We want to build a desktop robot arm for university teaching labs: seven powered joints laid out like a human arm, ending in a hand with a thumb and three fingers. The labs run rows of these, students abuse them, and the lab's own technician pays for every repair out of a small budget. So worn or broken pieces have to be replaceable one by one, and the hand has to come off in ten minutes without opening it. Students will also push the arm around with the power off, and that mustn't tear its wiring. Plan for 100 a year.

From shoulder to wrist it should reach at least 400 mm. It must lift 3 kg fixed to its end, centred 140 mm beyond the wrist, at full stretch, for short lifts. The hand itself should grip half a kilo, and the fingers should spread 15 degrees each way as well as curl. We need 240 degrees of turn at the base, 80 degrees each way for both wrist motions, and 180 degrees a second at shoulder and elbow when empty, so it can follow a person. One person carries it, so 7 kg at most with whatever holds it to the bench. Some benches have M5 threads on a 125 x 70 mm pattern, others are plain tops 20 to 40 mm thick. It may take 180 x 130 mm of bench top; fixings can hang behind the edge. Labs have 24 V, 300 W for the arm, and a small separate supply for the hand is fine. Indoors, dry, 15 to 30 °C.

Parts should cost us under 2,500 euros an arm. We have lathes, mills, printers, a press and a welding bay, and regular suppliers for castings, sheet metal, extrusions, mouldings, gears, springs, circuit boards, heat treatment and coating.

## Design

**What 3 kg at full stretch asks of each joint**

I make the upper arm 210 mm and the forearm 235 mm, so the wrist reaches 445 mm from the shoulder. The load then hangs 585 mm out: 3 × 9.81 × 0.585 = 17 N m. The arm beyond the shoulder will weigh about 3.8 kg, centred near 0.27 m, which adds 10 N m. The shoulder needs about 27 N m.

At the elbow the load takes 3 × 9.81 × 0.375 = 11 N m and the forearm's weight about 4, so 15 N m. The upper-arm roll sees the same when the elbow is square. The wrist and forearm roll need about 4.5 N m.

**Two sizes of bought drive**

Gearmotors with separate encoders and drivers would need seven housings and much wiring. Strain-wave drives would use up the price. I choose closed 24 V actuators with planetary gear, encoders and bus driver inside. The large one gives 12 N m rated, 40 peak and 200 degrees a second; the small one gives 3.5, 12 and 687.

Small drives at the elbow would save weight, but even an arm cut to 400 mm needs over 13 N m there. Large drives at the wrist would add 62 g each and be slower. So base, shoulder, upper-arm roll and elbow get the large one, and the last three axes the small one. The technician stocks two types.

**Joints that don't hang on a gearbox**

Shoulder and elbow are drums between two cheeks. One cheek is driven by the output and the other runs on a 17 x 26 x 5 bearing. With the elbow's axis upright, the 15 N m tries to tilt the forearm. Over the 65 mm between output face and bearing that is 230 N. A cantilevered link would put all of it on the actuator's own bearing.

The base and the two roll joints have no room for a second cheek. Each gets a 50 x 65 x 7 bearing in a turned aluminium housing, centred on the actuator's case. So close round the drive, a bearing seat in plastic alone would loosen with its heat. The outer ring has 0.3 mm below it, so it doesn't strain the actuator's bearing along the axis.

**The wrist**

Both wrist axes should cross, so that the hand turns about one point. The swing drive fills that point. Putting the 46 mm bend drive beside it would push one side of the wrist out past 80 mm; it is 44.5 mm now. So the bend drive sits 80 mm back in the forearm and works through a crank and links.

One link loses its leverage somewhere in 180 degrees of travel. Two links, on pins 80 degrees apart at 22 mm radius, don't do so together. At the drive's 12 N m stall one link can carry nearly all: 12 / 0.022 = 545 N. The links bow by 11.5 mm to clear each other's pins, and that bow bends them: 545 × 11.5 / (3 × 8² / 6) = 196 MPa. This calls for steel, laser-cut from 3 mm 42CrMo4, with bronze bushes in the eyes.

**Shells at 100 a year**

Besides the base there are 26 different shell, cap and finger pieces. Moulding them means 26 tools to spread over 100 arms. Machined aluminium shells cost more and weigh more. Printing needs no tooling, and a broken piece can be reprinted singly. I use PETG, which holds to about 70 °C; the controller lowers the arm when a driver reports 50 °C, and a driver cuts out at 60 °C.

Printing sets the shapes. Forks lie on a cheek so that bending runs along the layers. Bearing seats and dowel holes are bored and reamed afterwards. The soft finger pads and fingertips are moulded, in TPU, at 400 of each a year.

The base is cast in aluminium. At the base drive's peak with full payload, I estimate 15.5 MPa in its column. A printed one has about 17 across its layers, and a column that breaks drops arm and load. Hardened AlSi7Mg yields at about 190 MPa. The base then weighs 247 cm³ × 2.7 = 0.67 kg instead of 0.20. Its bores, faces and threads are machined. The roll housing's seat is only 0.01 mm tight there, where plastic needs 0.08.

Screws hold the drives' cases, but from each output on 4 mm dowels carry the torque. At a roll hub five dowels on a 42 mm circle take 40 N m: 381 N each, over 5.6 mm of full contact, is 17 MPa. In the shoulder and elbow cheeks there is only 2.8 mm of full contact. There 340 N gives 30 MPa at the drive's peak, and 21 MPa at the 27 N m lift. Of the dowel holes in these joints, those are worked hardest. Whether warm PETG bears that over many lifts has still to be worked out.

**Leads that survive a push**

The actuators have no bore for cables. Slip rings for power, bus and hand would take length and wear out. I coil two flat leads like a clock spring round the hub in the base and both roll joints. At the wrist swing only the hand's lead goes on, coiled round the hand bracket. Shoulder, elbow and wrist bend have slack loops.

The coils need end stops. Base, upper-arm roll and forearm roll have hard stops 4 degrees past each end of their range; the other joints end shell on shell. The bus plugs into every actuator, and the hand's lead parts at shoulder, elbow and hand flange.

The arm draws 300 / 24 = 12.5 A, behind a 15 A fuse. A brake chopper takes what a falling link feeds back. The hand has its own 6 V supply, with a resettable fuse for each servo.

**Fingers that spread**

One servo a finger would only curl it. Cords from the forearm would keep weight out of the hand, but they stretch and need setting again. I put two bus servos behind each finger, pushing two rods. Together they curl it; against each other they swing it. A crossed link bends the tip 80 degrees for 86 at the root.

Horn and finger lever are both 6.9 mm, so two 0.22 N m servos would give 0.44 N m without losses. I count on 0.38 at peak, or 4.1 N at a tip 92 mm out.

**Holding it to the bench**

The plate is 150 x 115 mm with 5.5 mm holes on 125 x 70. On plain tops two bought G-clamps sit beside the column. Tipping over the front edge, 63 mm from the clamp screws, takes 27 / 0.063 = 430 N, or about 215 N a clamp.

**Building and repairing it**

Base and roll units are built on the bench: actuator, housing, leads, hub and bearing. Each is then pressed into the base or its shell. The arm goes together from the base up, and the hand comes last. Six screws and one plug free the closed hand. Screws that come out for repairs mostly run in metal inserts or threads.

**Check against the brief**

The brakes, the strength of the printed links and stops, the costing, a load test of the cast base and the buyer's answers to two questions hold up the release of the model that follows.

- Reach 400 mm: met, 445.
- 3 kg lift: to be tested. Every drive is under its peak, but all except the base can run over their rating, so these are short lifts only. The printed links pass these loads on to the base, and the stress in their weakest sections isn't known yet; it must be worked out first. At full stretch the shoulder holds about 0.3 kg for good, and less once it carries the brakes beyond it.
- Base strength: met by sum, as the casting bears 190 / 15.5 = 12 times the stress at the base drive's peak with full payload. The first casting is to be tested before release, and its price has to be worked out.
- Grip of 0.5 kg: to be tested; it depends on friction and on gripping near the finger roots. A finger is rated for only 0.13 N m, or 1.4 N at the tip, so how long it can hold the load must be worked out too.
- Spread of 15 degrees: 20 is there, but only with neighbours moving together or apart. A tip moves 36 mm sideways at 20 degrees, and the gap between fingers is 14 mm. Missed for one finger moving alone toward its neighbour. At 15 degrees that takes a gap of 27 mm, and so a palm at least 26 mm wider: does the buyer want that?
- Base turn of 240 degrees: met, 270.
- Wrist, 80 degrees each way: met for each motion alone, 90. Missed for both together: with the wrist bent, the controller must limit the swing to between 20 and 45 degrees. Both at once would take another wrist layout: do the labs need it?
- 180 degrees a second, empty: the drives are rated for 200; to be tested on the arm.
- 7 kg: the budget is 5.8 kg with clamps, and my piece-by-piece estimate is nearer 6.45. Neither has the brakes in it, so 7 kg isn't shown. By the estimate 0.55 kg is left for them, under 80 g for each of seven; to be weighed with them. Anything more must come off the shells or clamps.
- Bench: met, 150 x 115 mm, the M5 pattern, and tops from 6 to 45 mm.
- 24 V, 300 W: not shown. The controller must slow moves that would ask for more, which is to be tested. The adapter's limit of 14 A still passes 24 × 14 = 336 W, and must come down to 12.5 A.
- 15 to 30 °C: to be tested over long sessions, since the shells have no vents.
- Pushing without power: to be tested. The stops have no buffers, so what a hard push does to them and their printed seats must be calculated before that. Once the brakes are in, hard pushes will slip and wear them.
- Hand off in ten minutes: it comes off closed; the time is to be tested.
- Single-piece repair: met for what is only screwed on. To be tested for the base and roll drives, whose bearing must be pulled first. Both circuit boards have soldered leads, so changing one takes an iron. A worn actuator is replaced whole.
- 2,500 euros: not costed. The parts must be priced before release, and also as spares, for the technician's budget. Printed shells, two drive types and planetary gears serve it; the brakes and the cast base work against it.

Holding the arm up without power: missed. No joint in the model has a brake. The arm sinks when power goes, so it must be laid down before it is switched off. That can crush a hand, so both drive types must have a spring-applied brake that holds the loads above and slips below the drive's peak, to let a trapped person push free. Their weight, length and price have to be worked out, and the push tested: lifting the loaded arm can take 40 + 27 = 67 N m, or 150 N at the wrist.

design.py (build123d, millimetres) builds the pieces and their assembly, and ends with product, the parts list, where each made piece names the folder of its shop programs. Its other words: bodies: what moves as one, the first standing still; joins: how the copies of a body hold; joints: a tree, each at 0 in the pose drawn; loops: pins that close a linkage; cables: drawn only; order: each copy with the way it comes from, and how far; show: about six seconds of the product at work; stands: false if it is held, hung or bolted down; mounted: what a wall, door or bench holds; yearly: how many are made in a year; spec: the ratings, loads, sizes and flows of such a product; drives: what moves each axis; tools: tool points with their payload. Part 1 of 3:

FILE: design.py
"""Seven-axis desktop arm with a four-digit hand: printed shells on bought CAN actuators."""

import math
from collections import defaultdict
from functools import cache

from build123d import *


# ---------------------------------------------------------------- axes
# Each link is drawn with z along it, x along the shoulder and elbow axes and +y to its front.
SHOULDER_Z, UPPER_ARM, FOREARM = 129, 210, 235  # table to J2, J2 to J4, J4 to J6 and J7: 574 in all
ELBOW_ZERO = 30  # the bend from which J4 counts
POSE = {"base turn": 3, "shoulder": 27, "upper arm roll": 6, "elbow": 71, "forearm roll": -5, "wrist bend": 0, "wrist swing": 29}
RANGE = {"base turn": (-125, 145), "shoulder": (-35, 98), "upper arm roll": (-35, 190), "elbow": (-45, 90), "forearm roll": (-125, 200), "wrist bend": (-90, 90), "wrist swing": (-90, 90)}

# ---------------------------------------------------------------- fasteners
CLEAR = {2: 2.4, 3: 3.4, 4: 4.5}  # clearance holes
HEAD_ROOM = {2: 4.4, 3: 6.2}  # counterbores
SINK_D = 6.9  # 90 degree countersink for ISO 10642 M3
INSERT_L = 4  # heat-set inserts, in holes 1 wider than their thread
PILOT_D = 1.9  # drilled, for 2.2 thread-forming screws
LEAD_IN = 0.5
SEAT_TIGHT, JOURNAL_TIGHT = 0.08, 0.01  # interference in bored plastic seats, and on aluminium journals
BASE_TIGHT = 0.01  # of the roll housing in the cast base, so that its bearing seat is not squeezed
ROLL_TIGHT, CUP_TIGHT = 0.04, 0.01  # of outer rings in aluminium: a roll bearing's lasts to 70 C, and the cup's ring is trapped
WASHER_D, WASHER_T = 9, 0.8  # captive, under the screws that hold a link on its drive
DOWEL_D, DOWEL_TIGHT, DOWEL_PLAY = 4, 0.03, 0.05  # ISO 2338 m6: pressed into reamed H7 holes in metal, and into tighter ones of 5/32 inch in plastic; a hub slips over its two
DEEP_DOWEL_HOLE, CHEEK_DOWEL_HOLE = 9, 5
DOWEL_FLOAT = 0.3  # the hand bracket's second dowel stands in a slot, free by this much toward the first and away from it

# ---------------------------------------------------------------- actuators: z = 0 is the output's face, the sockets face +x and -x
LARGE_D, LARGE_L = 57, 53  # DM-J4340 mounting sizes
SMALL_D, SMALL_L = 56, 46  # DM-J4310 mounting sizes
OUTPUT_D, OUTPUT_PROUD, OUTPUT_L = 35, 1, 9
OUTPUT_PCD, FRONT_PCD, REAR_PCD = 27, 50, 38  # 6, 6 and 4 x M3
OUTPUT_DOWELS, OUTPUT_DOWEL_L = (60, 180), 4  # angles on the output's hole circle, so that a hub fits one way only; their holes' depth
TAPPED_L, REAR_GRIP = 6.5, 7
PLUG_W, PLUG_H, PLUG_NOSE, PLUG_X = 15.6, 6, 4.5, 22  # XT30 (2+2) plug, in a notch of the rear rim; where its body begins
STRAIGHT, FORWARD, BACKWARD = "Bus plug", "Bus plug angled forward", "Bus plug angled back"
BUS_PLUGS = {STRAIGHT: (30.5, (30.5, 0, PLUG_H / 2)), FORWARD: (31.5, (29.6, 0, PLUG_H)), BACKWARD: (31.5, (24, 0, 0))}  # how far each stands out, and where the leads leave its boot
LEAD_PLUG_W, LEAD_PLUG_H, COUPLING_L = 11.6, 5.2, (13, 9)  # MR30, for the hand lead; lengths of a socket and of a plug's body
WAIST_OF_SOCKET, WAIST_DEPTH = (2, 4), 0.6  # the groove round each socket
BORE_PLAY = 0.5

# ---------------------------------------------------------------- roll joints J1, J3, J5, from the output's face
ROLL_BORE, ROLL_OD, ROLL_W = 50, 65, 7  # 6810 bearing
SLEEVE_D, SLEEVE_TOP, SKIRT = 70, 19, {"Large": 6, "Small": 3}  # the aluminium housing: it is centred on the actuator's case by its skirt, and carries the bearing
SLEEVE_FLOOR, WEB_HOLE, RING_FLOAT = 3, 40, 0.3  # the outer ring has no shoulder, so that it does not strain the actuator's own bearing
SLEEVE_PCD, SLEEVE_SCREWS, SLEEVE_GRIP, SLEEVE_TAPPED = 64, (22.5, 90, 150), 6.5, 6.5  # six screws from behind, at these angles to each side
FLUTE_D = 7.2  # ways along the actuator for those screws, the hand lead and air
CHAMBER_D = 64  # the leads lie in a spiral between it and the hub's neck
WRAP = {"base turn": 1260, "upper arm roll": 1080, "forearm roll": 1350}  # the spiral's angle with the joint at 0
NECK_D, LIP_H = 38, 0.7  # all hubs; the lip centres them on the output
ROLL_NECK_D = 35  # above the housing's floor a roll hub's neck is thinner, so that the leads wind on past the joint's range
RECESS_D = 34
HUB_COLLAR_D, HUB_COLLAR_Z, HUB_SEAT_Z, HUB_TOP = 53, 11.5, 12.5, 19.5
HUB_FLOOR, HUB_BORE, LINK_PCD = 14.5, 18, 42
LINK_DOWELS, LINK_DOWEL_IN, LINK_DOWEL_HOLE = range(60, 360, 60), 5.5, 10  # five between the six screws carry the torque; their length in the hub, their holes' in the link
NOTCH_X, NOTCH_W, NOTCH_R, WAY_W = 19.5, 12, 2.2, 9.6
GRIP_T, GRIP_W, GRIP_H, GRIP_SLOT, GRIP_SLOT_X = 4.6, NOTCH_W + 0.6, 6, (1.8, 9), 2.6  # the soft grips that anchor both ends of each spiral
GRIP_ROOM, OUTER_GRIP_X, SLOT_END, SLOT_R = GRIP_H + 0.3, 33.2, 31.8, 3  # one is shut in between the housing's slot and the link, the other between the hub's notch and the next link
PAD_D, PAD_H, SPIGOT_H, LINK_FLOOR = 54, 1, 1.5, 6
PLUG_WAY_X, PLUG_WAY_W, GROOVE_W = 32.2, 16.4, 12
SEAM = 0.5

# ---------------------------------------------------------------- their end stops, which keep a joint without power from hanging on its leads
OVERRUN, STOP_PLAY = 4, 0.4  # degrees past each end of the range; room round a lug in its groove
RIM_LUG_H = {"base turn": 3.8, "forearm roll": 3.2}  # J1 and J5: a lug on the housing's rim runs in a groove under the next link, and meets a steel stop there
KEY_B, KEY_H, KEY_L, KEY_CHAMFER = 8, 7, 20, 0.3  # J1's stop is a DIN 6885 B key, J5's a dowel
STOPS = {"base turn": (0, 32.5, KEY_L), "forearm roll": (180, 33.5, DOWEL_D)}  # each one's angle and radius on the hub, and its width
STOP_PROUD, STOP_DOWEL_HOLE = 0.3, 11.7  # both stand on their floors, and by this much out of the link
GROOVE_MOUTH = 25  # half the angle over which J1's groove is open under each cheek
FORK_LUG_R, FORK_LUG_H, FORK_LUG_ANGLES = (37.8, 42.6), 10, (160, 200)  # J3: a lug on the shoulder fork runs in a groove in the barrel's end

# ---------------------------------------------------------------- pitch joints J2, J4, along x from the middle of the drum
DRUM_X, TONGUE_X, CHEEK_X, TONGUE_R = 26, 33.5, 34.5, 32.5
DRIVE_FLANGE_D, DRIVE_PCD, DRIVE_X, DRIVE_FLOOR_X = 56, 47, (38.5, 41), 37.5  # six screws and five dowels share this circle
LUG_X, LUG_W, LUG_ANGLES = 18, 12, (47, 133)  # the two lugs that reach over the shoulder's drum
IDLER_BORE, IDLER_OD, IDLER_X = 17, 26, (35.5, 40.5)  # 6803 bearing
AXLE_SPIGOT_D, AXLE_SPIGOT_L, AXLE_COLLAR_D = 12, 3, 19.5
CAP_D, CAP_RECESS_D, CAP_X, CAP_SCREW_X = 28, 34, 41, 43

# ---------------------------------------------------------------- base
PLATE_W, PLATE_REAR, PLATE_FRONT, PLATE_T = 150, -50, 50, 13
TONGUE_W, TONGUE_FRONT = 90, 65
PLATE_CORNER, PLATE_EDGE = 7, 3
MOUNT_HOLES, MOUNT_D = (125, 70), 5.5  # for M5
COLUMN_R, COLUMN_TOP, COLUMN_FOOT, J1_Z = 39, 88.5, 5, 69.5
PANEL_Y, PANEL_TOP, PANEL_WALL = -10, 63, 4
LAP_R, LAP_Z = 36.8, 56.5  # behind the panel's top the column goes on as a ring
GUSSET_SIDE, GUSSET_R = [(PANEL_Y, 21), (PANEL_Y, LAP_Z), (-26, LAP_Z)], COLUMN_R - PANEL_WALL - 0.4  # y, z: two gussets behind the panel lead J1's torque from that ring into the column
WELL_D, FLOOR_D, FLOOR_T = 62, 82, 2.5
FLOOR_SCREW_R, FLOOR_SCREW_ANGLE = 35, 27
SOCKET_ANGLE, SOCKET_BOSS = 312, (21, 13.5, 6)  # the boss's width, height and depth
INLET_SIZE, INLET_HOLES, INLET_Z = (46, 36), (38, 28), 5
INLET_PORTS, INLET_WIRES = [(9, -13.5), (-9, -13.5)], (6, 2.15)  # where its two leads are soldered in; pitch and diameter of their holes
BOARD_T, BOARD_CORNER = 1.6, 2
CLAMP_X, CLAMP_W, CLAMP_SCREW_Y, CLAMP_DROP, TABLE_T = 58, 16, 2, 112, 28
CLAMP_EDGE = 2.5
CLAMP_OUTLINE = [(12, 13), (12, 24, 8), (-40, 45, 50), (-90, 36, 36), (-90, -76, 30), (12, -76, 3), (12, -52, 3), (-64, -52, 12), (-64, 16, 14), (-8, 17), (-8, 13)]
CLAMP_WEBS = [[(6, 21, 0.8), (-40, 38, 35), (-66, 33, 6), (-66, 21, 4)], [(-70, 8, 6), (-84, 8, 6), (-84, -70, 24), (-14, -70, 5), (-14, -58, 5), (-70, -58, 16)]]

# ---------------------------------------------------------------- shoulder
CARRIER_Z = J1_Z + HUB_TOP + PAD_H
CARRIER_SIDE = [(-38, CARRIER_Z, 2), (38, CARRIER_Z, 2), (38, 99, 2), (22, 99), (21, 98), (-29, 98), (-29, 106), (-35, 106), (-38, 103)]
LIP_NOTCH_X, LIP_NOTCH_Z = (-DRUM_X, -18), 96
BRACKET_SCREWS = [(-33, 101.8), (31, 94.5)]  # y, z
HOLDER_WALL, SHOULDER_COUPLING = 1.5, (-12, 30.7, 99.8)  # the hand lead's socket, in a loop on the carrier
SHOULDER_X, SHOULDER_R = 46, 35  # half the fork's width; its cheeks
FORK_TOP = 53
FORK_TURNED = [(55, -36), (55, 0), (45.5, FORK_TOP)]  # r, z
FORK_SIDE = [(SHOULDER_R, 0), (SHOULDER_R, 27), (30, 48), (50, 48), (50, FORK_TOP), (-48.5, FORK_TOP), (-44.3, 14), (-41, 9), (-31, 8), (0, 0)]
FORK_THROAT = [(0, 0), (20, 48), (60, 48), (60, 0)]
HOOD_LINES, HOOD_PITCH, HOOD_FOOT, HOOD_SLOPE = 11, 2.2, (-44.3, 14), 6.1

# ---------------------------------------------------------------- upper arm
J3_Z = FORK_TOP + PAD_H + HUB_TOP
WAIST_Z, ELBOW_X, ELBOW_R = 141, 43, 39
UPPER_TURNED = [(45.5, FORK_TOP + SEAM), (42.5, WAIST_Z), (55.5, 196), (57.5, 232), (57.5, 252)]
UPPER_FRONT = [(50, 50), (50, 90), (41, WAIST_Z), (38.5, 172), (ELBOW_X, 178), (ELBOW_X, 252)]  # half width, z
UPPER_SIDE = [(50, 50), (50, 108), (17, 175), (33, 228), (0, UPPER_ARM), (-28, 236), (-43, 229, 3), (-56.5, 196), (-60, 50)]
ELBOW_ROOM = [(31, 147), (31, 160), (38, 185), (38, 200)]  # inside of the housing
ELBOW_THROAT = [(0, UPPER_ARM), (2, 172), (19, 158), (19, 147), (60, 147), (60, 260), (-60, 260), (-60, 243), (-39, 225), (-34, 208)]
LOOP_R, LOOP_X = 42, 27  # room for the cables round the tongue
WAIST_BORE, WAIST_SPIGOT_H = 53, 2
WAIST_SCREWS = [(26, 25), (30.5, -19)]  # x, y, mirrored
SLANT_SCREW, SLANT = (39.6, 145), 35  # r, z of the two heads at the back; their lean, and their angle from the middle
BARREL_HOLE = (5, -55, 64)  # diameter, angle and z of the hole above the seam
ELBOW_BLEND = 15  # where the cheeks run into the back
ELBOW_COUPLING = (0, -26.7, 146)  # the hand lead's socket, in a loop on the housing's back wall

# ---------------------------------------------------------------- forearm
J5_Z = 92
FOREARM_TOP = J5_Z + HUB_TOP + SEAM
FOREARM_TURNED = [(43, -35), (43, 40), (38.6, FOREARM_TOP)]
FOREARM_SIDE = [(-TONGUE_R, 0), (-TONGUE_R, 34), (-43, 47), (-43, FOREARM_TOP), (43, FOREARM_TOP), (43, 66), (31, 47), (TONGUE_R, 0)]
RELIEF_R, RELIEF_Y, PLATE_LOBE_W, PLATE_SCREW = 44, 2.5, 46, (17, 33)
J5_WALL = 8

# ---------------------------------------------------------------- wrist: J6 lies along y, J7 along x
WRIST_FOOT = FOREARM_TOP + SEAM
J6_Z, J6_Y, J7_X = 155, -18, 22
WRIST_Y, WRIST_GAP, WRIST_SPLIT, WRIST_THROAT = 44.5, 37, -30.5, 195
WRIST_TURNED = [(38.6, WRIST_FOOT), (42.5, 135), (46, 152), (57, 192), (57, 265)]
WRIST_FRONT = [(42, 110), (36, 197), (27, 205), (27, 259, 24)]
COVER_FRONT = [(21.5, 110), (28.4, 135), (33.4, 152), (39, 173), (38, 190), (28.5, 213), (28.5, 259, 24)]  # along the seam it ends in a land of 1
WRIST_BEVEL = [(-40, -33, 150), (-36, 15, 196), (-24, -33, 198)]  # three points of the slanted face on each side
WRIST_SLOTS = [((-14, -45), (WRIST_SPLIT, WRIST_SPLIT + 4), (132, 143)), ((-32, -45), (-21.5, -18), (120, 139))]  # x, y, z of the two slots in front of the seam
COVER_SCREWS, COVER_DOWEL, COVER_DOWEL_IN = [(8, 119.2), (21.5, 127)], (15, 120.5), (6, 4)  # x, z, mirrored; a dowel's length in fork and cover
PIN_BORE, PIN_OD, PIN_W = 10, 19, 5  # 6800 bearing
PIN_SPIGOT_D, PIN_SPIGOT_L, PIN_COLLAR_D, PIN_COLLAR_L = 14, 3, 12.5, 1
PIN_FLANGE_D, PIN_FLANGE_T, PIN_PCD = 31, 2.5, 22  # each pin bears 710 N when J6 stalls
CUP_D, CUP_FLANGE_D, CUP_FLANGE_T, CUP_LIP, CUP_PCD = 23, 40, 2.5, 0.7, 31  # traps the fork's bearing, which holds the wrist both ways along J6
PIN_RELIEF_D, WRIST_CAP_D = 17, 12.6
BOSS_Y = WRIST_GAP - PIN_COLLAR_L - PIN_FLANGE_T
HOUSING_R, HOUSING_X, HOUSING_EDGE = 31.5, (-29, 29), 8
RIM_X, RIM_WINDOW, RIM_TIE, SPOOL_R = 23.3, 42, 3, 18  # past J7's output the housing is a rim round the hand lead's spiral; angles of its way in and of a tie's hole
TIE_HOLES = [(-23, 40), (-24, -40)]  # x, and angle from +y toward -z
CRANK_R, CRANK_SPREAD, CRANK_D = 22, 40, 54  # two pins 80 degrees apart have no dead centre in common
CRANK_DISC_Z, CRANK_FLOOR, CRANK_TOP = 6, 6.5, 12.7
CRANK_SLEEVE_D, CRANK_SLEEVE_BORE, CRANK_SLEEVE_TOP, CRANK_SKIRT = 62, 58.4, 12.3, 2  # carries J6's front in the fork, round the crank
CRANK_STEP = -OUTPUT_PROUD - CRANK_SKIRT - SEAM
LINK_L, LINK_BOW, LINK_W, LINK_EYE, LINK_T = FOREARM - J6_Z, 11.5, 8, 11, 3  # bowed, so that each clears the other's pin
BUSH_D, BUSH_BORE, BUSH_L, BUSH_PLAY, BUSH_CHAMFER = 6, 4.2, 3.3, 0.04, 0.2
LEVER_SIDE = [(-16.3, 5, 3), (-12.6, 11, 3), (-12.6, 18.2, 2), (-29.5, 18.2, 4)]  # half the steel lever that takes the links' 550 N into the housing
LEVER_T, LEVER_SCREWS, LEVER_DOWELS, LEVER_PLAY, LEVER_WALL = 4, [(-24.2, 5.5), (-24.2, -5.5)], [(-25, 14), (-25, -14)], 0.2, 2
ARM_X, ARM_R, ARM_W, ARM_ROUND, ARM_SEAT_X = (29.5, 38.5), 20.5, 46, 43, 32  # the hand bracket's arm
FLANGE_D, FLANGE_Z, FLANGE_PCD, FLANGE_GROOVE = 72, (46, 52), 52, (44, 59, 3)
FLANGE_PILOT_D, FLANGE_STEP_X = 12, 8  # beyond the step the flange is thicker
HAND_COUPLING_X, LEAD_GROOVE = 32, 2.2  # the hand's socket in the flange, and the lead's way up the arm

# ---------------------------------------------------------------- hand, from the wrist's centre: the palm faces -x, the thumb is at -y
PALM_Z, PALM_WALL, PALM_SPLIT = 56, 2, -4
PALM_ROWS = [(PALM_Z, -37, 37, -37, 37, 36), (63, -39, 35, -42, 39, 32), (75, -40, 29, -46, 44, 22), (92, -40, 22, -50, 49, 16),
             (106, -33, 20, -52, 52, 12), (120, -27, 19, -52, 52, 11), (131, -26, 19, -52, 51.5, 11), (140, -23, 16, -49, 49, 10)]  # z, x0, x1, y0, y1, corner
KNUCKLE_Z, FINGER_PITCH, THUMB_ROOT = 150, 33, (-49, -22, 73)
SPINE_X, PALM_SCREWS = (PALM_SPLIT, 1), [(3.5, 83), (31, 83)]  # y, z
HUB_SIZE, HUB_HOLES, HUB_AT = (31, 22), [(-12.5, 7.5), (12.5, 7.5)], (-7, 15, 68)  # servo board
HAND_PORT, HAND_WIRES = (-3, 7.6), (4.8, 1.6)  # where its lead is soldered in, pitch and diameter of the holes, and its eight sockets
SERVO_PORTS = [(x, y) for x in (10.5, 3.5, -3.5, -10.5) for y in (2, -8)]
DIGITS = {"index": (59, -6), "middle": (59, -6), "ring": (59, -6), "thumb": (46.5, -3)}
CURL, SWING = (0, 86), (-20, 20)
BOTTLE_AT = (-51.5, 41, 137)
BOTTLE_TURNED = [(25.5, 0, 6), (25.5, 86, 20), (14, 122), (16, 125), (16, 139, 4)]

# ---------------------------------------------------------------- one digit, from its knuckle: z along it, x to its back
PROXIMAL_L, DISTAL_L, DIGIT_SECTION = 52, 40, (18, 19, 6.5)
SWING_Z, PIVOT_X, PIVOT_L, PIVOT_INSERT_L = -14, -6, 8, 8
LINK_ROOT, LINK_TIP = (-4.5, -4.2), (5, -4.2)  # x, z: crossed, so that 86 degrees of curl bend the tip by 80
TANG, TANG_W = (5.1, -4.7), 5  # where the rods take hold
PIN_D, PIN_PLAY, PIN_LENGTHS = 2, 0.2, (8, 10, 18)  # solid hinge pins: the end that goes in last is knurled, and bites in its lug
COUPLER_T, SLOT_W, GIMBAL_W, KNUCKLE_W, SIDE_PLAY = 2.4, 3, 8, 10, 0.3
KNUCKLE_R = 8.5
LINK_WINDOW = (-3.7, 25)  # x, z: as far as here the link's slot is open under the pad, and its wall ends in a land
PAD_X, PAD_Z, PAD_SCREWS = -5.5, (12, 41), [(4.2, 18), (-4.2, 35)]
TIP_Z, TIP_WALL, TIP_TAPER = 12, 2.5, 0.6
BARB_Z, BARB_H = (20, 23), 0.5  # keeps the soft tip on its core
SERVO_W, SERVO_Y, SERVO_SHAFT_Z, SERVO_Z = 12, 6.1, -42, (-48, -24.8)  # SCS0009 sizes; these, the horns, rods and mounts are inside the palm
SERVO_X, EAR_X, EAR_PITCH, EAR_L = (-21, -0.5), (-6, -4.5), 28, 32.4
HORN_X, HORN_R = (2.5, 4.8), 6.9  # the rod ends of neighbouring fingers pass with 1.4
BALL_D, BALL_NECK, BALL_FOOT, BALL_TOP, EYE_D, EYE_W = 4.5, 2.8, 3.2, 2.3, 5.6, 1.6
MOUNT_X, SEAT_X = (-14, EAR_X[0]), -19
MOUNT_OUTLINE = [(15, -54, 2), (15, -19.5, 2), (5, -9.5, 3)]  # half width, z
MOUNT_SCREWS = [(-11.5, -21.9), (11.5, -21.9), (0, -51.2)]  # y, z
ROD_L = 41.5


# ================================================================ ways of building
CUT, KEEP = Mode.SUBTRACT, Mode.INTERSECT
HERE, ON_X, ON_Y, OVER = Location(), Rot(0, 90, 0), Rot(-90, 0, 0), Rot(180, 0, 0)
BACK_X, BACK_Y = Rot(0, -90, 0), Rot(90, 0, 0)
FAR = 80


def listed(things):
    return things if isinstance(things, list) else [things]


def polar(r, angle):
    return r * math.cos(math.radians(angle)), r * math.sin(math.radians(angle))


def ring_of(frame, pcd, count, z):
    """Places on a hole circle, to either side of the frame's x axis."""
    return [frame * Pos(*polar(pcd / 2, (k + 0.5) * 360 / count), z) for k in range(count)]


def at_angles(frame, pcd, angles, z):
    return [frame * Pos(*polar(pcd / 2, angle), z) for angle in angles]


def mirrored(half):
    return half + [(-p[0], *p[1:]) for p in reversed(half)]


def outline(plane, corners):
    """A sketch through corners (u, v) or (u, v, radius)."""
    with BuildSketch(plane) as sketch:
        Polygon(*[c[:2] for c in corners], align=None)
        for c in corners:
            if len(c) > 2:
                fillet(vertices().sort_by_distance(c[:2])[0], c[2])
    return sketch.sketch


def prism(plane, corners, start, end, mode=Mode.ADD):
    extrude(outline(plane.offset(start), corners), end - start, dir=plane.z_dir, mode=mode)


def turned(profile, place=HERE, mode=Mode.ADD):
    """Revolves (r, z) corners about the place's z axis; the profile is closed along that axis."""
    corners = [(0, profile[0][1]), *profile, (0, profile[-1][1])]
    revolve(outline(Plane(place * Plane.XZ.location), corners), Axis(place.position, Plane(place).z_dir), mode=mode)


def sector(place, r, z, angles, mode=Mode.ADD):
    """Part of a ring about the place's z axis."""
    section = outline(Plane(place * Rot(0, 0, angles[0]) * Plane.XZ.location), [(r[0], z[0]), (r[1], z[0]), (r[1], z[1]), (r[0], z[1])])
    revolve(section, Axis(place.position, Plane(place).z_dir), angles[1] - angles[0], mode=mode)


def rod(places, d, start, end, mode=Mode.ADD):
    with Locations(*[p * Pos(0, 0, (start + end) / 2) for p in listed(places)]):
        Cylinder(d / 2, abs(end - start), mode=mode)


def block(x, y, z, mode=Mode.ADD, place=HERE):
    with Locations(place * Pos(sum(x) / 2, sum(y) / 2, sum(z) / 2)):
        Box(abs(x[1] - x[0]), abs(y[1] - y[0]), abs(z[1] - z[0]), mode=mode)


def across(width):
    return -width / 2, width / 2


def seat(place, d, floor, mouth):
    """A bore from its floor to its mouth, with a lead-in."""
    out = math.copysign(1, mouth - floor)
    turned([(d / 2, floor), (d / 2, mouth - out * LEAD_IN), (d / 2 + LEAD_IN, mouth), (d / 2 + LEAD_IN, mouth + out * 0.1)], place, CUT)


def counterbored(places, m, grip, reach=0):
    """Holes for screws whose heads bear at these places."""
    rod(places, CLEAR[m], -grip, 0, CUT)
    if reach:
        rod(places, HEAD_ROOM[m], 0, reach, CUT)


def countersunk(places, grip, reach=0.5):
    for place in listed(places):
        turned([(CLEAR[3] / 2, -grip), (CLEAR[3] / 2, (CLEAR[3] - SINK_D) / 2 - 0.1), (SINK_D / 2, -0.1), (SINK_D / 2, reach)], place, CUT)


def insert_holes(places, m, depth, length=INSERT_L):
    rod(places, m + 1, -length, 0.2, CUT)
    if depth > length:
        rod(places, m + 0.3, -depth, -length, CUT)


def washered(places, grip, reach):
    """Holes for M3 screws whose captive washers bear at these places."""
    counterbored(places, 3, grip)
    rod(places, WASHER_D + 0.6, 0, reach, CUT)


def dowel_holes(places, depth):
    """In plastic, from these places down."""
    for place in places:
        seat(place, DOWEL_D - DOWEL_TIGHT, -depth, 0)


def dowel_slot(place, depth):
    """In plastic, with a lead-in: it holds its dowel across the place's x only."""
    w = DOWEL_D - DOWEL_TIGHT
    with BuildSketch(Plane(place)) as section:
        SlotCenterToCenter(2 * DOWEL_FLOAT, w)
    extrude(section.sketch, -depth, mode=CUT)
    with BuildSketch(Plane(place).offset(-LEAD_IN)) as mouth:
        SlotCenterToCenter(2 * DOWEL_FLOAT, w)
    extrude(mouth.sketch, LEAD_IN, taper=-45, mode=CUT)


def socket_hole(place, w, h, start, end):
    block(across(h - SEAT_TIGHT), across(w - SEAT_TIGHT), (start, end), CUT, place)


def key_pocket(place, depth):
    """In plastic, from this place down, with a lead-in."""
    socket_hole(place, KEY_B, KEY_L, -depth, 0)
    with BuildSketch(Plane(place).offset(-LEAD_IN)) as mouth:
        Rectangle(KEY_L - SEAT_TIGHT, KEY_B - SEAT_TIGHT)
    extrude(mouth.sketch, LEAD_IN, taper=-45, mode=CUT)


def sunk(places, depth):
    return [p * Pos(0, 0, -depth) for p in listed(places)]


# ================================================================ where the drives and screws sit in their links
J1_AT = Pos(0, 0, J1_Z) * Rot(0, 0, -90)
J2_AT = Pos(DRUM_X + OUTPUT_PROUD, 0, SHOULDER_Z) * ON_X * Rot(0, 0, 135)
J3_AT = Pos(0, 0, J3_Z) * OVER * Rot(0, 0, 90)
J4_AT = Pos(DRUM_X + OUTPUT_PROUD, 0, 0) * ON_X * Rot(0, 0, 180)
J5_AT = Pos(0, 0, J5_Z) * Rot(0, 0, -90)
J6_AT = Pos(0, J6_Y, J6_Z) * BACK_Y * Rot(0, 0, 90)
J7_AT = Pos(J7_X, 0, 0) * ON_X * Rot(0, 0, 90)
CASE_AT = {joint: at * Rot(0, 0, -WRAP[joint]) for joint, at in zip(WRAP, (J1_AT, J3_AT, J5_AT))}  # a roll joint's case is turned against its hub
J1_CASE, J3_CASE, J5_CASE = CASE_AT.values()
ELBOW_AT, WRIST_AT = Pos(0, 0, UPPER_ARM), Pos(0, 0, FOREARM)
HUB_ON_FORK = Pos(DRUM_X + OUTPUT_PROUD, 0, 0) * ON_X
WALL_T = TONGUE_X - DRUM_X


def front_screws(drive, wall):
    return ring_of(drive, FRONT_PCD, 6, wall - OUTPUT_PROUD)


def rear_screws(drive, length, wall):
    return ring_of(drive * OVER, REAR_PCD, 4, length + wall)


def link_screws(drive):
    return ring_of(drive, LINK_PCD, 6, HUB_TOP + LINK_FLOOR)


def flange_screws(axis):
    return ring_of(axis * ON_X, DRIVE_PCD, 6, DRIVE_X[1])


def sleeve_screws(case, grip):
    return [p * OVER for p in at_angles(case, SLEEVE_PCD, [side * a for a in SLEEVE_SCREWS for side in (1, -1)], -OUTPUT_PROUD - SKIRT["Large"] - grip)]


def output_dowels(drive, z=0):
    return at_angles(drive, OUTPUT_PCD, OUTPUT_DOWELS, z)


def link_dowels(drive):
    """The mouths of their holes in the link."""
    return [p * OVER for p in at_angles(drive, LINK_PCD, LINK_DOWELS, HUB_TOP)]


def stop_mouth(joint, drive):
    """Where the steel stop enters the link; x runs along the groove."""
    angle, r, _ = STOPS[joint]
    return drive * Rot(0, 0, angle) * Pos(r, 0, HUB_TOP + PAD_H) * Rot(0, 0, 90) * OVER


def free_range(joint):
    low, high = RANGE[joint]
    return low - OVERRUN, high + OVERRUN


def stop_sweep(joint):
    """The angles on the housing between which the middle of that stop moves."""
    return [WRAP[joint] + STOPS[joint][0] + angle for angle in free_range(joint)]


def flange_dowels(axis):
    return at_angles(axis * ON_X, DRIVE_PCD, LINK_DOWELS, DRIVE_X[0])


def on_plate(points):
    return [Pos(-TONGUE_X, y, z) * BACK_X for y, z in points]


FLOOR_FRONT, FLOOR_REAR = ([Pos(*polar(FLOOR_SCREW_R, side * a)) * OVER for a in (FLOOR_SCREW_ANGLE, 180 - FLOOR_SCREW_ANGLE)] for side in (1, -1))
SOCKET_FOOT = Rot(0, 0, SOCKET_ANGLE) * Pos(COLUMN_R, 0, PLATE_T) * ON_X  # a socket's z = 0 is its back, and x points down here
SOCKET_AT, LEAD_INLET_AT = SOCKET_FOOT * Pos(-PLUG_H / 2, 0), SOCKET_FOOT * Pos(-PLUG_H - LEAD_PLUG_H / 2, 0)
SHOULDER_COUPLING_AT, ELBOW_COUPLING_AT = Pos(*SHOULDER_COUPLING) * ON_X, Pos(*ELBOW_COUPLING) * Rot(0, 0, 90)
HAND_COUPLING_AT = Pos(HAND_COUPLING_X, 0, PALM_Z) * OVER
INLET_POSTS = [Pos(0, 0, INLET_Z) * p for p in GridLocations(*INLET_HOLES, 2, 2).local_locations]
STOP_KEY_AT, STOP_DOWEL_AT = stop_mouth("base turn", J1_AT), stop_mouth("forearm roll", J5_AT)
BRACKET_AT = on_plate(BRACKET_SCREWS)
SIDE_PLATE_AT = on_plate(mirrored([PLATE_SCREW]))
WAIST_AT = [Pos(x, y, WAIST_Z + 6) for x, y in mirrored(WAIST_SCREWS)]
SLANT_AT = [Rot(0, 0, side * SLANT - 90) * Pos(SLANT_SCREW[0], 0, SLANT_SCREW[1]) * Rot(0, SLANT, 0) for side in (1, -1)]
COVER_AT = [Pos(x, WRIST_SPLIT - 3, z) * BACK_Y for x, z in mirrored(COVER_SCREWS)]
COVER_DOWELS = [Pos(x, WRIST_SPLIT, z) * BACK_Y for x, z in mirrored([COVER_DOWEL])]
CRANK_PINS = [polar(CRANK_R, 180 + side * CRANK_SPREAD) for side in (1, -1)]
CRANK_ON_HOUSING = Pos(0, 0, -J6_Z) * J6_AT
HOUSING_PINS = [CRANK_ON_HOUSING * Pos(*p, CRANK_TOP) for p in CRANK_PINS]
LEVER_AT = CRANK_ON_HOUSING * Pos(0, 0, CRANK_TOP - LEVER_T)
LEVER_HOLES = [Pos(*p, LEVER_T) for p in LEVER_SCREWS]
LEVER_DOWEL_AT = [LEVER_AT * Pos(*p) for p in LEVER_DOWELS]
CUP_AT = WRIST_AT * ON_Y * Pos(0, 0, WRIST_GAP - CUP_LIP)
CUP_HOLES = [p * OVER for p in at_angles(HERE, CUP_PCD, (0, 180), 0)]
CUP_SCREWS = [CUP_AT * p for p in CUP_HOLES]
PIN_AT = [side * Pos(0, 0, BOSS_Y) for side in (ON_Y, BACK_Y)]
PIN_HOLES = ring_of(HERE, PIN_PCD, 4, PIN_FLANGE_T)
ARM_SCREWS = ring_of(J7_AT, OUTPUT_PCD, 6, ARM_SEAT_X - J7_X)
ARM_DOWEL, ARM_SLOT = (p * Rot(0, 0, sum(OUTPUT_DOWELS) / 2 + 90) * OVER for p in output_dowels(J7_AT))  # x runs from one to the other
FLANGE_SCREWS = [Pos(*polar(FLANGE_PCD / 2, a), FLANGE_Z[0] + FLANGE_GROOVE[2]) * OVER for a in range(60, 360, 60)]
THICK_SCREWS = [p for p in FLANGE_SCREWS if p.position.X > FLANGE_STEP_X]
THIN_SCREWS = [p for p in FLANGE_SCREWS if p.position.X < FLANGE_STEP_X]
FLANGE_INSERTS = sunk(THIN_SCREWS, 3) + sunk(THICK_SCREWS, 3 + PALM_Z - FLANGE_Z[1])
PALM_AT = [Pos(SPINE_X[1] + 3, y, z) * ON_X for y, z in PALM_SCREWS]
HUB_BOARD_AT = Pos(*HUB_AT) * Plane(origin=(0, 0, 0), x_dir=(0, -1, 0), z_dir=(-1, 0, 0)).location
HUB_POSTS = [HUB_BOARD_AT * Pos(*p) for p in HUB_HOLES]
DIGIT_AT = {"index": Pos(0, -FINGER_PITCH, KNUCKLE_Z), "middle": Pos(0, 0, KNUCKLE_Z), "ring": Pos(0, FINGER_PITCH, KNUCKLE_Z), "thumb": Pos(*THUMB_ROOT) * BACK_X * Rot(0, 0, 180)}
SERVO_MID = sum(SERVO_Z) / 2
EAR_AT = [Pos(EAR_X[1], y, SERVO_MID + z) * ON_X for y in (SERVO_Y, -SERVO_Y) for z in across(EAR_PITCH)]
SEAT_AT = [Pos(SEAT_X, y, z) * BACK_X for y, z in MOUNT_SCREWS]
PIVOT_AT = Pos(PIVOT_X, 0, SWING_Z) * ON_X
PAD_SCREW_AT = [Pos(PAD_X - 1.5, y, z) * BACK_X for y, z in PAD_SCREWS]


def roll_step(size):
    """The floor of a roll housing's seat. The small actuator stands on its back instead."""
    return -OUTPUT_PROUD - SKIRT[size] - (0 if size == "Large" else SEAM)


def roll_room(case, size, mouth, end, tight=SEAT_TIGHT):
    """What a link has for a roll unit: the housing's seat, the actuator's bore as far as end, a way for the plug on each side, and the flutes."""
    d, length = (LARGE_D, LARGE_L) if size == "Large" else (SMALL_D, SMALL_L)
    step = roll_step(size)
    angles, flutes = (SLEEVE_SCREWS, step - SLEEVE_GRIP) if size == "Large" else (SLEEVE_SCREWS[::2], step)
    seat(case, SLEEVE_D - tight, step, mouth)
    rod(case, d + BORE_PLAY, end, step, CUT)
    block(across(2 * PLUG_WAY_X), across(PLUG_WAY_W), (max(end, -length - 0.4), step), CUT, case)
    with BuildSketch(Plane(case).offset(end)) as section:
        for angle in (side * a for a in angles for side in (1, -1)):
            SlotCenterPoint(polar(SLEEVE_PCD / 4, angle), polar(SLEEVE_PCD / 2, angle), FLUTE_D)
    extrude(section.sketch, flutes - end, mode=CUT)
    block((0, PLUG_WAY_X), across(2 * polar(SLEEVE_PCD / 2, angles[0])[1]), (end, flutes), CUT, case)
    if size == "Large":
        countersunk(sleeve_screws(case, SLEEVE_GRIP), SLEEVE_GRIP, 0)


def socket_holder(place):
    """The loop that a socket of the hand lead is pressed into."""
    block(across(LEAD_PLUG_H + 2 * HOLDER_WALL), across(LEAD_PLUG_W + 2 * HOLDER_WALL), (WAIST_OF_SOCKET[1], COUPLING_L[0] - 1), place=place)
    socket_hole(place, LEAD_PLUG_W, LEAD_PLUG_H, 0, COUPLING_L[0])


def roll_foot(drive, reach):
    """The pad, spigot, holes and cable way by which a link stands on a roll hub."""
    rod(drive, PAD_D, HUB_TOP, HUB_TOP + PAD_H)
    turned([(RECESS_D / 2 - 0.6, HUB_TOP - SPIGOT_H), (RECESS_D / 2 - 0.1, HUB_TOP - SPIGOT_H + LEAD_IN), (RECESS_D / 2 - 0.1, HUB_TOP)], drive)
    washered(link_screws(drive), LINK_FLOOR, reach)
    dowel_holes(link_dowels(drive), LINK_DOWEL_HOLE)
    block((ROLL_BORE / 2 - PLUG_W - 0.9, ROLL_BORE / 2), across(WAY_W), (HUB_TOP - SPIGOT_H, HUB_TOP + LINK_FLOOR + min(reach, 30)), CUT, drive)  # passes a plug


def stop_groove(joint, drive, inside=ROLL_OD / 2, open_at=()):
    """The way of the housing's lug under a link. Where it leaves the link's side, its wall ends in a land."""
    z = HUB_TOP, SLEEVE_TOP + RIM_LUG_H[joint] + STOP_PLAY
    sector(drive, (inside, SLEEVE_D / 2 + STOP_PLAY), z, (0, 360), CUT)
    for angle in open_at:
        sector(drive, (inside, FAR), z, (angle - GROOVE_MOUTH, angle + GROOVE_MOUTH), CUT)


def fork_seats(axis, outside):
    """The drive hub's seat in the right cheek and the idler bearing's in the left."""
    right, left = axis * ON_X, axis * BACK_X
    seat(right, NECK_D + 0.2, CHEEK_X - 1, DRIVE_X[0])
    rod(right, DRIVE_FLANGE_D + 0.6, DRIVE_X[0], outside + 1, CUT)
    insert_holes(sunk(flange_screws(axis), DRIVE_X[1] - DRIVE_X[0]), 3, 5)
    dowel_holes(flange_dowels(axis), CHEEK_DOWEL_HOLE)
    rod(left, IDLER_OD - 2, CHEEK_X - 1, IDLER_X[0], CUT)
    seat(left, IDLER_OD - SEAT_TIGHT, *IDLER_X)
    rod(left, CAP_RECESS_D, IDLER_X[1], outside + 1, CUT)


def drum_back(drive, axis):
    """What a side plate has behind its drum: four screws, and the stub axle's socket and insert."""
    countersunk(rear_screws(drive, LARGE_L, WALL_T), WALL_T)
    seat(axis * BACK_X, AXLE_SPIGOT_D, TONGUE_X - AXLE_SPIGOT_L - 0.2, TONGUE_X)
    insert_holes(axis * ON_X * Pos(0, 0, -DRUM_X), 3, WALL_T)


def drum_front(drive):
    rod(drive, NECK_D + 1.5, -OUTPUT_PROUD, WALL_T, CUT)
    countersunk(front_screws(drive, WALL_T), WALL_T)


# ================================================================ base
def column():
    turned([(COLUMN_R + COLUMN_FOOT + 0.2, PLATE_T - 1), (COLUMN_R + COLUMN_FOOT + 0.2, PLATE_T), (COLUMN_R, PLATE_T, COLUMN_FOOT), (COLUMN_R, COLUMN_TOP, 0.8)])


def make_base():
    with BuildPart() as base:
        half = [(PLATE_W / 2, PLATE_REAR, PLATE_CORNER), (PLATE_W / 2, PLATE_FRONT, PLATE_CORNER), (TONGUE_W / 2, PLATE_FRONT, 4), (TONGUE_W / 2, TONGUE_FRONT, PLATE_CORNER)]
        prism(Plane.XY, mirrored(half), 0, PLATE_T)
        fillet(edges().group_by(Axis.Z)[-1], PLATE_EDGE)
        chamfer(edges().group_by(Axis.Z)[0], 1)
        column()
        with BuildSketch(Plane.XY.offset(PLATE_T)):  # the panel's opening
            Circle(COLUMN_R + COLUMN_FOOT + 1)
            split(bisect_by=Plane.XZ.offset(-PANEL_Y))
        extrude(amount=PANEL_TOP - PLATE_T, mode=CUT)
        rod(HERE, 2 * LAP_R, LAP_Z - 0.5, PANEL_TOP)
        with BuildPart(mode=Mode.PRIVATE) as gussets:
            prism(Plane.YZ, GUSSET_SIDE, -FAR, FAR)
            rod(HERE, 2 * GUSSET_R, 0, PANEL_TOP, KEEP)
        add(gussets.part)
        roll_room(J1_CASE, "Large", COLUMN_TOP - J1_Z, -J1_Z, BASE_TIGHT)
        rod(HERE, WELL_D, 0, PLATE_T, CUT)
        rod(HERE, FLOOR_D + 0.6, 0, FLOOR_T, CUT)
        block((0, COLUMN_R - 1), across(GROOVE_W), (0, PLATE_T), CUT, Rot(0, 0, SOCKET_ANGLE))  # the leads' way into the well
        rod(sunk(FLOOR_FRONT, FLOOR_T), 3, -5, 0, CUT)  # tapped
        rod(sunk(FLOOR_FRONT, FLOOR_T), 2.5, -7, 0, CUT)
        counterbored(FLOOR_REAR, 3, PLATE_T)
        rod(GridLocations(*MOUNT_HOLES, 2, 2).local_locations, MOUNT_D, 0, PLATE_T, CUT)
    return base.part


def make_column_panel():
    wide, high, deep = SOCKET_BOSS
    with BuildPart() as panel:
        column()
        rod(HERE, 2 * (COLUMN_R - PANEL_WALL), 0, COLUMN_TOP, CUT)
        turned([(COLUMN_R - PANEL_WALL - 1, LAP_Z - 4.3), (LAP_R + 0.3, LAP_Z - 1.2), (LAP_R + 0.3, COLUMN_TOP)], mode=CUT)
        rod(sunk(FLOOR_REAR, PLATE_T), 8, -7, 0)
        block(across(2 * COLUMN_R + 2), (-FAR, PANEL_Y - 0.4), (PLATE_T, PANEL_TOP - 0.4), KEEP)
        rod(HERE, 2 * (COLUMN_R + COLUMN_FOOT - 2.2), 0, COLUMN_TOP, KEEP)  # the foot ends in a land
        insert_holes(sunk(FLOOR_REAR, PLATE_T), 3, 5)
        block((-high, 0), across(wide), (-PANEL_WALL, deep), place=SOCKET_FOOT)
        block((-PLUG_H - LEAD_PLUG_H, 0), across(WAY_W), (-2 * PANEL_WALL, 0), CUT, SOCKET_FOOT)
        for place, w, h in ((SOCKET_AT, PLUG_W, PLUG_H), (LEAD_INLET_AT, LEAD_PLUG_W, LEAD_PLUG_H)):  # both sockets slide in from below, on ribs, and the plate shuts them in
            for z, less in (((0, WAIST_OF_SOCKET[0] + 0.1), 0), (WAIST_OF_SOCKET, 2 * WAIST_DEPTH), ((WAIST_OF_SOCKET[1] - 0.1, deep), 0)):
                block((-h / 2, FAR), across(w - less - SEAT_TIGHT), z, CUT, place)
    return panel.part


def make_base_floor():
    with BuildPart() as floor:
        rod(HERE, FLOOR_D, 0, FLOOR_T)
        chamfer(edges().group_by(Axis.Z)[0], 0.4)
        rod(INLET_POSTS, 6, FLOOR_T - INLET_Z, 0)
        insert_holes(INLET_POSTS, 2, 4, 3)
        countersunk(FLOOR_FRONT + FLOOR_REAR, FLOOR_T)
    return floor.part


def board(size, holes, ports, cores, wires):
    with BuildPart() as laminate:
        with BuildSketch():
            RectangleRounded(*size, BOARD_CORNER)
            with Locations(*holes):
                Circle(1.1, mode=CUT)
            with Locations(*ports), GridLocations(wires[0], 0, cores, 1):
                Circle(wires[1] / 2, mode=CUT)
        extrude(amount=BOARD_T)
    return laminate.part


def make_inlet_board():
    return board(INLET_SIZE, GridLocations(*INLET_HOLES, 2, 2).local_locations, INLET_PORTS, 2, INLET_WIRES)


def make_servo_board():
    return board(HUB_SIZE, HUB_HOLES, [HAND_PORT], 3, HAND_WIRES)


# ================================================================ shoulder
def make_shoulder_carrier():
    axis = Pos(0, 0, SHOULDER_Z) * ON_X
    with BuildPart() as carrier:
        prism(Plane.YZ, CARRIER_SIDE, -DRUM_X, TONGUE_X)
        prism(Plane.XY, [(-FAR, -38), (TONGUE_X, -38, 4), (TONGUE_X, 38, 4), (-FAR, 38)], 0, SHOULDER_Z, KEEP)
        block((DRUM_X, TONGUE_X), (-26, 26), (CARRIER_Z + 2, SHOULDER_Z - 15))
        rod(axis, 2 * TONGUE_R, DRUM_X, TONGUE_X)
        with BuildPart(mode=Mode.PRIVATE) as lugs:
            for angle in LUG_ANGLES:
                block((LUG_X, DRUM_X), across(LUG_W), (0, FAR), place=Pos(0, 0, SHOULDER_Z) * Rot(angle, 0, 0))
            rod(axis, 2 * TONGUE_R, LUG_X, DRUM_X, KEEP)
            seat(axis, LARGE_D + BORE_PLAY, DRUM_X, LUG_X)
        add(lugs.part)
        drum_front(J2_AT)
        roll_foot(J1_AT, 5)
        stop_groove("base turn", J1_AT, open_at=[90])
        key_pocket(STOP_KEY_AT, KEY_H - STOP_PROUD)
        block((-DRUM_X, -LINK_PCD / 2), across(6), (J1_Z + HUB_TOP + LINK_FLOOR, SHOULDER_Z), CUT)  # one washer's pocket opens to the side
        block(across(LEAD_PLUG_H), (-LEAD_PLUG_W / 2 - 0.2, FAR), (-10, 33), CUT, SHOULDER_COUPLING_AT)
        socket_holder(SHOULDER_COUPLING_AT)
        block((-FAR, -DRUM_X), (-FAR, FAR), (0, SHOULDER_Z), CUT)
        block((LIP_NOTCH_X[0] + 4.5, LIP_NOTCH_X[1] + 3), (-FAR, -24), (LIP_NOTCH_Z, 110), CUT)
        insert_holes(sunk(BRACKET_AT, WALL_T), 3, 6)
    return carrier.part


def make_drum_bracket():
    side = [(-38, CARRIER_Z, 2), (38, CARRIER_Z, 2), (38, 99, 2), (26, 101), (26, SHOULDER_Z - 15), (-26, SHOULDER_Z - 15), (-26, 108.5), (-38, 108.5, 4)]
    with BuildPart() as bracket:
        prism(Plane.YZ, side, -TONGUE_X, -DRUM_X)
        rod(Pos(0, 0, SHOULDER_Z) * ON_X, 2 * TONGUE_R, -TONGUE_X, -DRUM_X)
        chamfer(edges().group_by(Axis.X)[0], 0.5)
        drum_back(J2_AT, Pos(0, 0, SHOULDER_Z))
        countersunk(BRACKET_AT, WALL_T)
        stop_groove("base turn", J1_AT, open_at=[270])
    return bracket.part


def make_shoulder_fork():
    with BuildPart() as fork:
        turned(FORK_TURNED)
        with BuildSketch(Plane.YZ):
            Polygon(*FORK_SIDE, align=None)
            Circle(SHOULDER_R)
        extrude(amount=SHOULDER_X, both=True, mode=KEEP)
        rod(ON_X, 2 * SHOULDER_R + 1, -CHEEK_X, CHEEK_X, CUT)
        prism(Plane.YZ, FORK_THROAT, -CHEEK_X, CHEEK_X, CUT)
        for k in range(HOOD_LINES):  # the lines across the hood
            block(across(FAR), (-1, 0.3), (0, 0.9), CUT, Pos(0, *HOOD_FOOT) * Rot(HOOD_SLOPE, 0, 0) * Pos(0, 0, (k + 0.6) * HOOD_PITCH))
        roll_foot(J3_AT, 30)
        sector(HERE, FORK_LUG_R, (FORK_TOP, FORK_TOP + FORK_LUG_H), FORK_LUG_ANGLES)
        chamfer(edges().group_by(Axis.Z)[-1], LEAD_IN)
        prism(Plane.YZ, [(-19, 45), (4, 34), (-19, 25)], *across(WAY_W), CUT)  # the cables' way in
        fork_seats(HERE, SHOULDER_X)
    return fork.part


def idler_cap(outside):
    with BuildPart() as cap:
        turned([(AXLE_COLLAR_D / 2, IDLER_X[1]), (AXLE_COLLAR_D / 2, CAP_X), (CAP_D / 2, CAP_X), (CAP_D / 2, outside - 0.6), (CAP_D / 2 - 0.6, outside)])
        countersunk(Pos(0, 0, CAP_SCREW_X), 3, 4)
    return cap.part


def drive_cap(outside):
    r = DRIVE_FLANGE_D / 2
    with BuildPart() as cap:
        turned([(4.5, DRIVE_FLOOR_X), (4.5, CAP_X + 0.2), (r, CAP_X + 0.2), (r, outside - 0.4), (r - 0.4, outside)])
        with BuildSketch(Plane.XY.offset(outside)):
            Circle(CAP_RECESS_D / 2)
            Circle(CAP_D / 2, mode=CUT)
        extrude(amount=-0.6, mode=CUT)
        countersunk(Pos(0, 0, CAP_SCREW_X), 6, 4)
    return cap.part


def make_shoulder_cap():
    return idler_cap(SHOULDER_X)

def make_shoulder_drive_cap():
    return drive_cap(SHOULDER_X)


def make_elbow_cap():
    return idler_cap(ELBOW_X)


def make_elbow_drive_cap():
    return drive_cap(ELBOW_X)


# ================================================================ upper arm and forearm
@cache
def upper_arm_skin():
    cheek_foot = UPPER_FRONT[3][1]
    with BuildPart() as skin:
        with BuildPart(mode=Mode.PRIVATE) as head:
            turned(UPPER_TURNED)
            block(across(2 * ELBOW_X), (-FAR, FAR), (cheek_foot, UPPER_FRONT[-1][1]), KEEP)
            fillet([e for e in edges() if math.isclose(abs((e @ 0.5).X), ELBOW_X, abs_tol=0.01) and (e @ 0.5).Y < -1], ELBOW_BLEND)
        turned(UPPER_TURNED)
        split(bisect_by=Plane.XY.offset(cheek_foot), keep=Keep.BOTTOM)
        add(head.part)
        prism(Plane.XZ, mirrored(UPPER_FRONT), -FAR, FAR, KEEP)
        with BuildSketch(Plane.YZ):
            with Locations((0, UPPER_ARM)):
                Circle(ELBOW_R)
            Polygon(UPPER_SIDE[2], (60, 175), (44, 265), align=None, mode=CUT)
            add(outline(Plane.XY, UPPER_SIDE))
        extrude(amount=FAR, both=True, mode=KEEP)
    return skin.part


def make_upper_arm_barrel():
    skin, (low, high) = upper_arm_skin(), free_range("upper arm roll")
    with BuildPart() as barrel:
        add(skin)
        split(bisect_by=Plane.XY.offset(WAIST_Z), keep=Keep.BOTTOM)
        roll_room(J3_CASE, "Large", HUB_TOP + SEAM, J3_Z - WAIST_Z)
        turned([(LARGE_D / 2, WAIST_Z - LEAD_IN - BORE_PLAY / 2), (LARGE_D / 2 + LEAD_IN + BORE_PLAY / 2, WAIST_Z)], mode=CUT)
        rod(Rot(0, 0, BARREL_HOLE[1]) * Pos(0, 0, BARREL_HOLE[2]) * ON_X, BARREL_HOLE[0], 0, FAR, CUT)
        sector(HERE, (FORK_LUG_R[0] - STOP_PLAY, FORK_LUG_R[1] + STOP_PLAY), (FORK_TOP, FORK_TOP + FORK_LUG_H + SEAM), (FORK_LUG_ANGLES[0] - high, FORK_LUG_ANGLES[1] - low), CUT)
        insert_holes(sunk(WAIST_AT, 6), 3, 7)
        insert_holes(sunk(SLANT_AT, 7.5), 3, 5.3)
        rod(sunk(SLANT_AT, 7.5), 4, 0, 6, CUT)
    return barrel.part


def make_elbow_housing():
    skin = upper_arm_skin()
    with BuildPart() as housing:
        with BuildPart(mode=Mode.PRIVATE) as room:
            turned(ELBOW_ROOM)
            block(across(2 * CHEEK_X - 2), (-FAR, FAR), (WAIST_Z, UPPER_ARM), KEEP)
        add(skin)
        split(bisect_by=Plane.XY.offset(WAIST_Z))
        add(room.part, mode=CUT)
        rod(ELBOW_AT * ON_X, 2 * TONGUE_R + 3, -CHEEK_X, CHEEK_X, CUT)
        rod(ELBOW_AT * ON_X, 2 * LOOP_R, -LOOP_X, LOOP_X, CUT)
        prism(Plane.YZ, ELBOW_THROAT, -CHEEK_X, CHEEK_X, CUT)
        rod(ELBOW_AT * ON_X, DRIVE_FLANGE_D + 6, CHEEK_X, ELBOW_X)  # a rim round the drive hub
        rod(HERE, LARGE_D + BORE_PLAY - 0.3, WAIST_Z - WAIST_SPIGOT_H, WAIST_Z + 1)
        rod(HERE, WAIST_BORE, WAIST_Z - WAIST_SPIGOT_H, ELBOW_ROOM[0][1], CUT)
        block(across(33), (-ELBOW_ROOM[0][0] - 1, ELBOW_COUPLING[1]), (WAIST_Z, ELBOW_COUPLING[2] + COUPLING_L[0] - 1))
        block(across(GROOVE_W + 1), (-ELBOW_ROOM[0][0], 0), (WAIST_Z - WAIST_SPIGOT_H, ELBOW_COUPLING[2] + WAIST_OF_SOCKET[1]), CUT)
        socket_holder(ELBOW_COUPLING_AT)
        counterbored(WAIST_AT, 3, 6, 45)
        for place in WAIST_AT:  # each head's pocket opens to the inside
            inward = math.degrees(math.atan2(-place.position.Y, -place.position.X))
            block((0, 8), across(HEAD_ROOM[3] - 0.4), (0, 45), CUT, place * Rot(0, 0, inward))
        counterbored(SLANT_AT, 3, 8, 25)
        for place in SLANT_AT:  # these open to the outside
            block((0, 8), across(HEAD_ROOM[3] - 0.4), (0, 25), CUT, place)
        fork_seats(ELBOW_AT, ELBOW_X)
    return housing.part


def make_forearm_root():
    wall = J5_Z - SMALL_L - J5_WALL
    with BuildPart() as root:
        turned(FOREARM_TURNED)
        with BuildSketch(Plane.YZ):
            Polygon(*FOREARM_SIDE[::-1], align=None)
            Circle(TONGUE_R)
        extrude(amount=FAR, both=True, mode=KEEP)
        rod(Pos(0, RELIEF_Y) * ON_X, 2 * RELIEF_R, TONGUE_X, FAR, CUT)
        rod(Pos(0, RELIEF_Y) * BACK_X, 2 * RELIEF_R, DRUM_X, FAR, CUT)
        seat(BACK_X, LARGE_D + BORE_PLAY, -DRUM_X, DRUM_X)
        drum_front(J4_AT)
        insert_holes(sunk(SIDE_PLATE_AT, WALL_T), 3, 6)
        with BuildSketch(Plane.YZ.offset(-DRUM_X)):  # cable way round the drum's back
            Circle(TONGUE_R)
            with Locations((-FAR / 2 - 9, 0)):
                Rectangle(FAR, FAR, mode=CUT)
            with Locations((FAR / 2, -FAR / 2 + 16)):
                Rectangle(FAR, FAR)
        extrude(amount=8, mode=CUT)
        roll_room(J5_CASE, "Small", HUB_TOP + SEAM, -SMALL_L)
        block((-DRUM_X, 7.5), across(PLUG_WAY_W), (26, wall + 3), CUT)
        block((-DRUM_X, 20), across(PLUG_WAY_W), (wall - 1, wall + J5_WALL), CUT)
        block((19, 31), (-13, PLUG_WAY_W / 2), (wall - 1, wall + J5_WALL), CUT)
        countersunk(rear_screws(J5_CASE, SMALL_L, REAR_GRIP), REAR_GRIP, FAR)
    return root.part


def make_elbow_side_plate():
    with BuildPart() as plate:
        with BuildSketch(Plane.YZ.offset(-TONGUE_X)):
            with Locations((RELIEF_Y, 0)):
                Circle(RELIEF_R - 0.4)
            Rectangle(PLATE_LOBE_W, FAR, align=(Align.CENTER, Align.MIN), mode=KEEP)
            Circle(TONGUE_R)
        extrude(amount=WALL_T)
        chamfer(edges().group_by(Axis.X)[0], 0.5)
        drum_back(J4_AT, HERE)
        countersunk(SIDE_PLATE_AT, WALL_T)
    return plate.part


# ================================================================ wrist
def wrist_skin(front, y):
    turned(WRIST_TURNED)
    prism(Plane.XZ, mirrored(front), -y[1], -y[0], KEEP)
    with BuildSketch(Plane.YZ.offset(-FAR)) as swept:  # the cheeks' tips are thinned for the flange to pass
        with Locations((0, FOREARM)):
            Rectangle(2 * FAR, FAR, align=(Align.CENTER, Align.MIN))
            Circle(FLANGE_Z[0] - 0.4, mode=CUT)
    extrude(swept.sketch, 2 * FAR, mode=CUT)


def pin_seat(side, d):
    seat(WRIST_AT * side, d - SEAT_TIGHT, WRIST_GAP + PIN_W, WRIST_GAP)
    rod(WRIST_AT * side, PIN_RELIEF_D, WRIST_GAP, WRIST_GAP + PIN_W + 0.6, CUT)


def make_wrist_fork():
    rear = J6_Y + SMALL_L
    with BuildPart() as fork:
        wrist_skin(WRIST_FRONT, (WRIST_SPLIT, WRIST_Y))
        block((-FAR, FAR), (-FAR, WRIST_GAP), (WRIST_THROAT, FOREARM + FAR), CUT)
        for side in (1, -1):
            a, b, c = (Vector(side * x, y, z) for x, y, z in WRIST_BEVEL)
            split(bisect_by=Plane(a, z_dir=(b - a).cross(c - a) * side))
        rod(J6_AT, SMALL_D + BORE_PLAY, -SMALL_L, 0, CUT)
        seat(J6_AT, CRANK_SLEEVE_D - SEAT_TIGHT, CRANK_STEP, J6_Y - WRIST_SPLIT)
        block(across(2 * PLUG_WAY_X), across(PLUG_WAY_W), (-SMALL_L, FAR), CUT, J6_AT)
        rod(Pos(0, 0, J6_Z) * ON_Y, SMALL_D + 7, rear - 11, rear, CUT)  # cable way round the actuator
        block(across(50), (-23, 25), (J6_Z, WRIST_THROAT), CUT)
        block(across(22), (0, WRIST_GAP - 1), (J6_Z + 24, WRIST_THROAT), CUT)
        roll_foot(J5_AT, FAR)
        stop_groove("forearm roll", J5_AT)
        dowel_holes([STOP_DOWEL_AT], STOP_DOWEL_HOLE)
        block(across(WAY_W), (-25, 27), (WRIST_FOOT + 7.5, J6_Z), CUT)
        for slot in WRIST_SLOTS:
            block(*slot, CUT)
        countersunk(rear_screws(J6_AT, SMALL_L, REAR_GRIP), REAR_GRIP, 12)
        insert_holes(sunk(COVER_AT, 3), 3, 6)
        dowel_holes(COVER_DOWELS, COVER_DOWEL_IN[0] + SEAM)
        pin_seat(ON_Y, CUP_D)
        rod(CUP_AT, CUP_FLANGE_D + 0.6, 0, CUP_FLANGE_T, CUT)
        insert_holes(sunk(CUP_SCREWS, CUP_FLANGE_T), 3, INSERT_L)
        rod(CUP_AT, WRIST_CAP_D + 0.6, 0, FAR, CUT)
    return fork.part
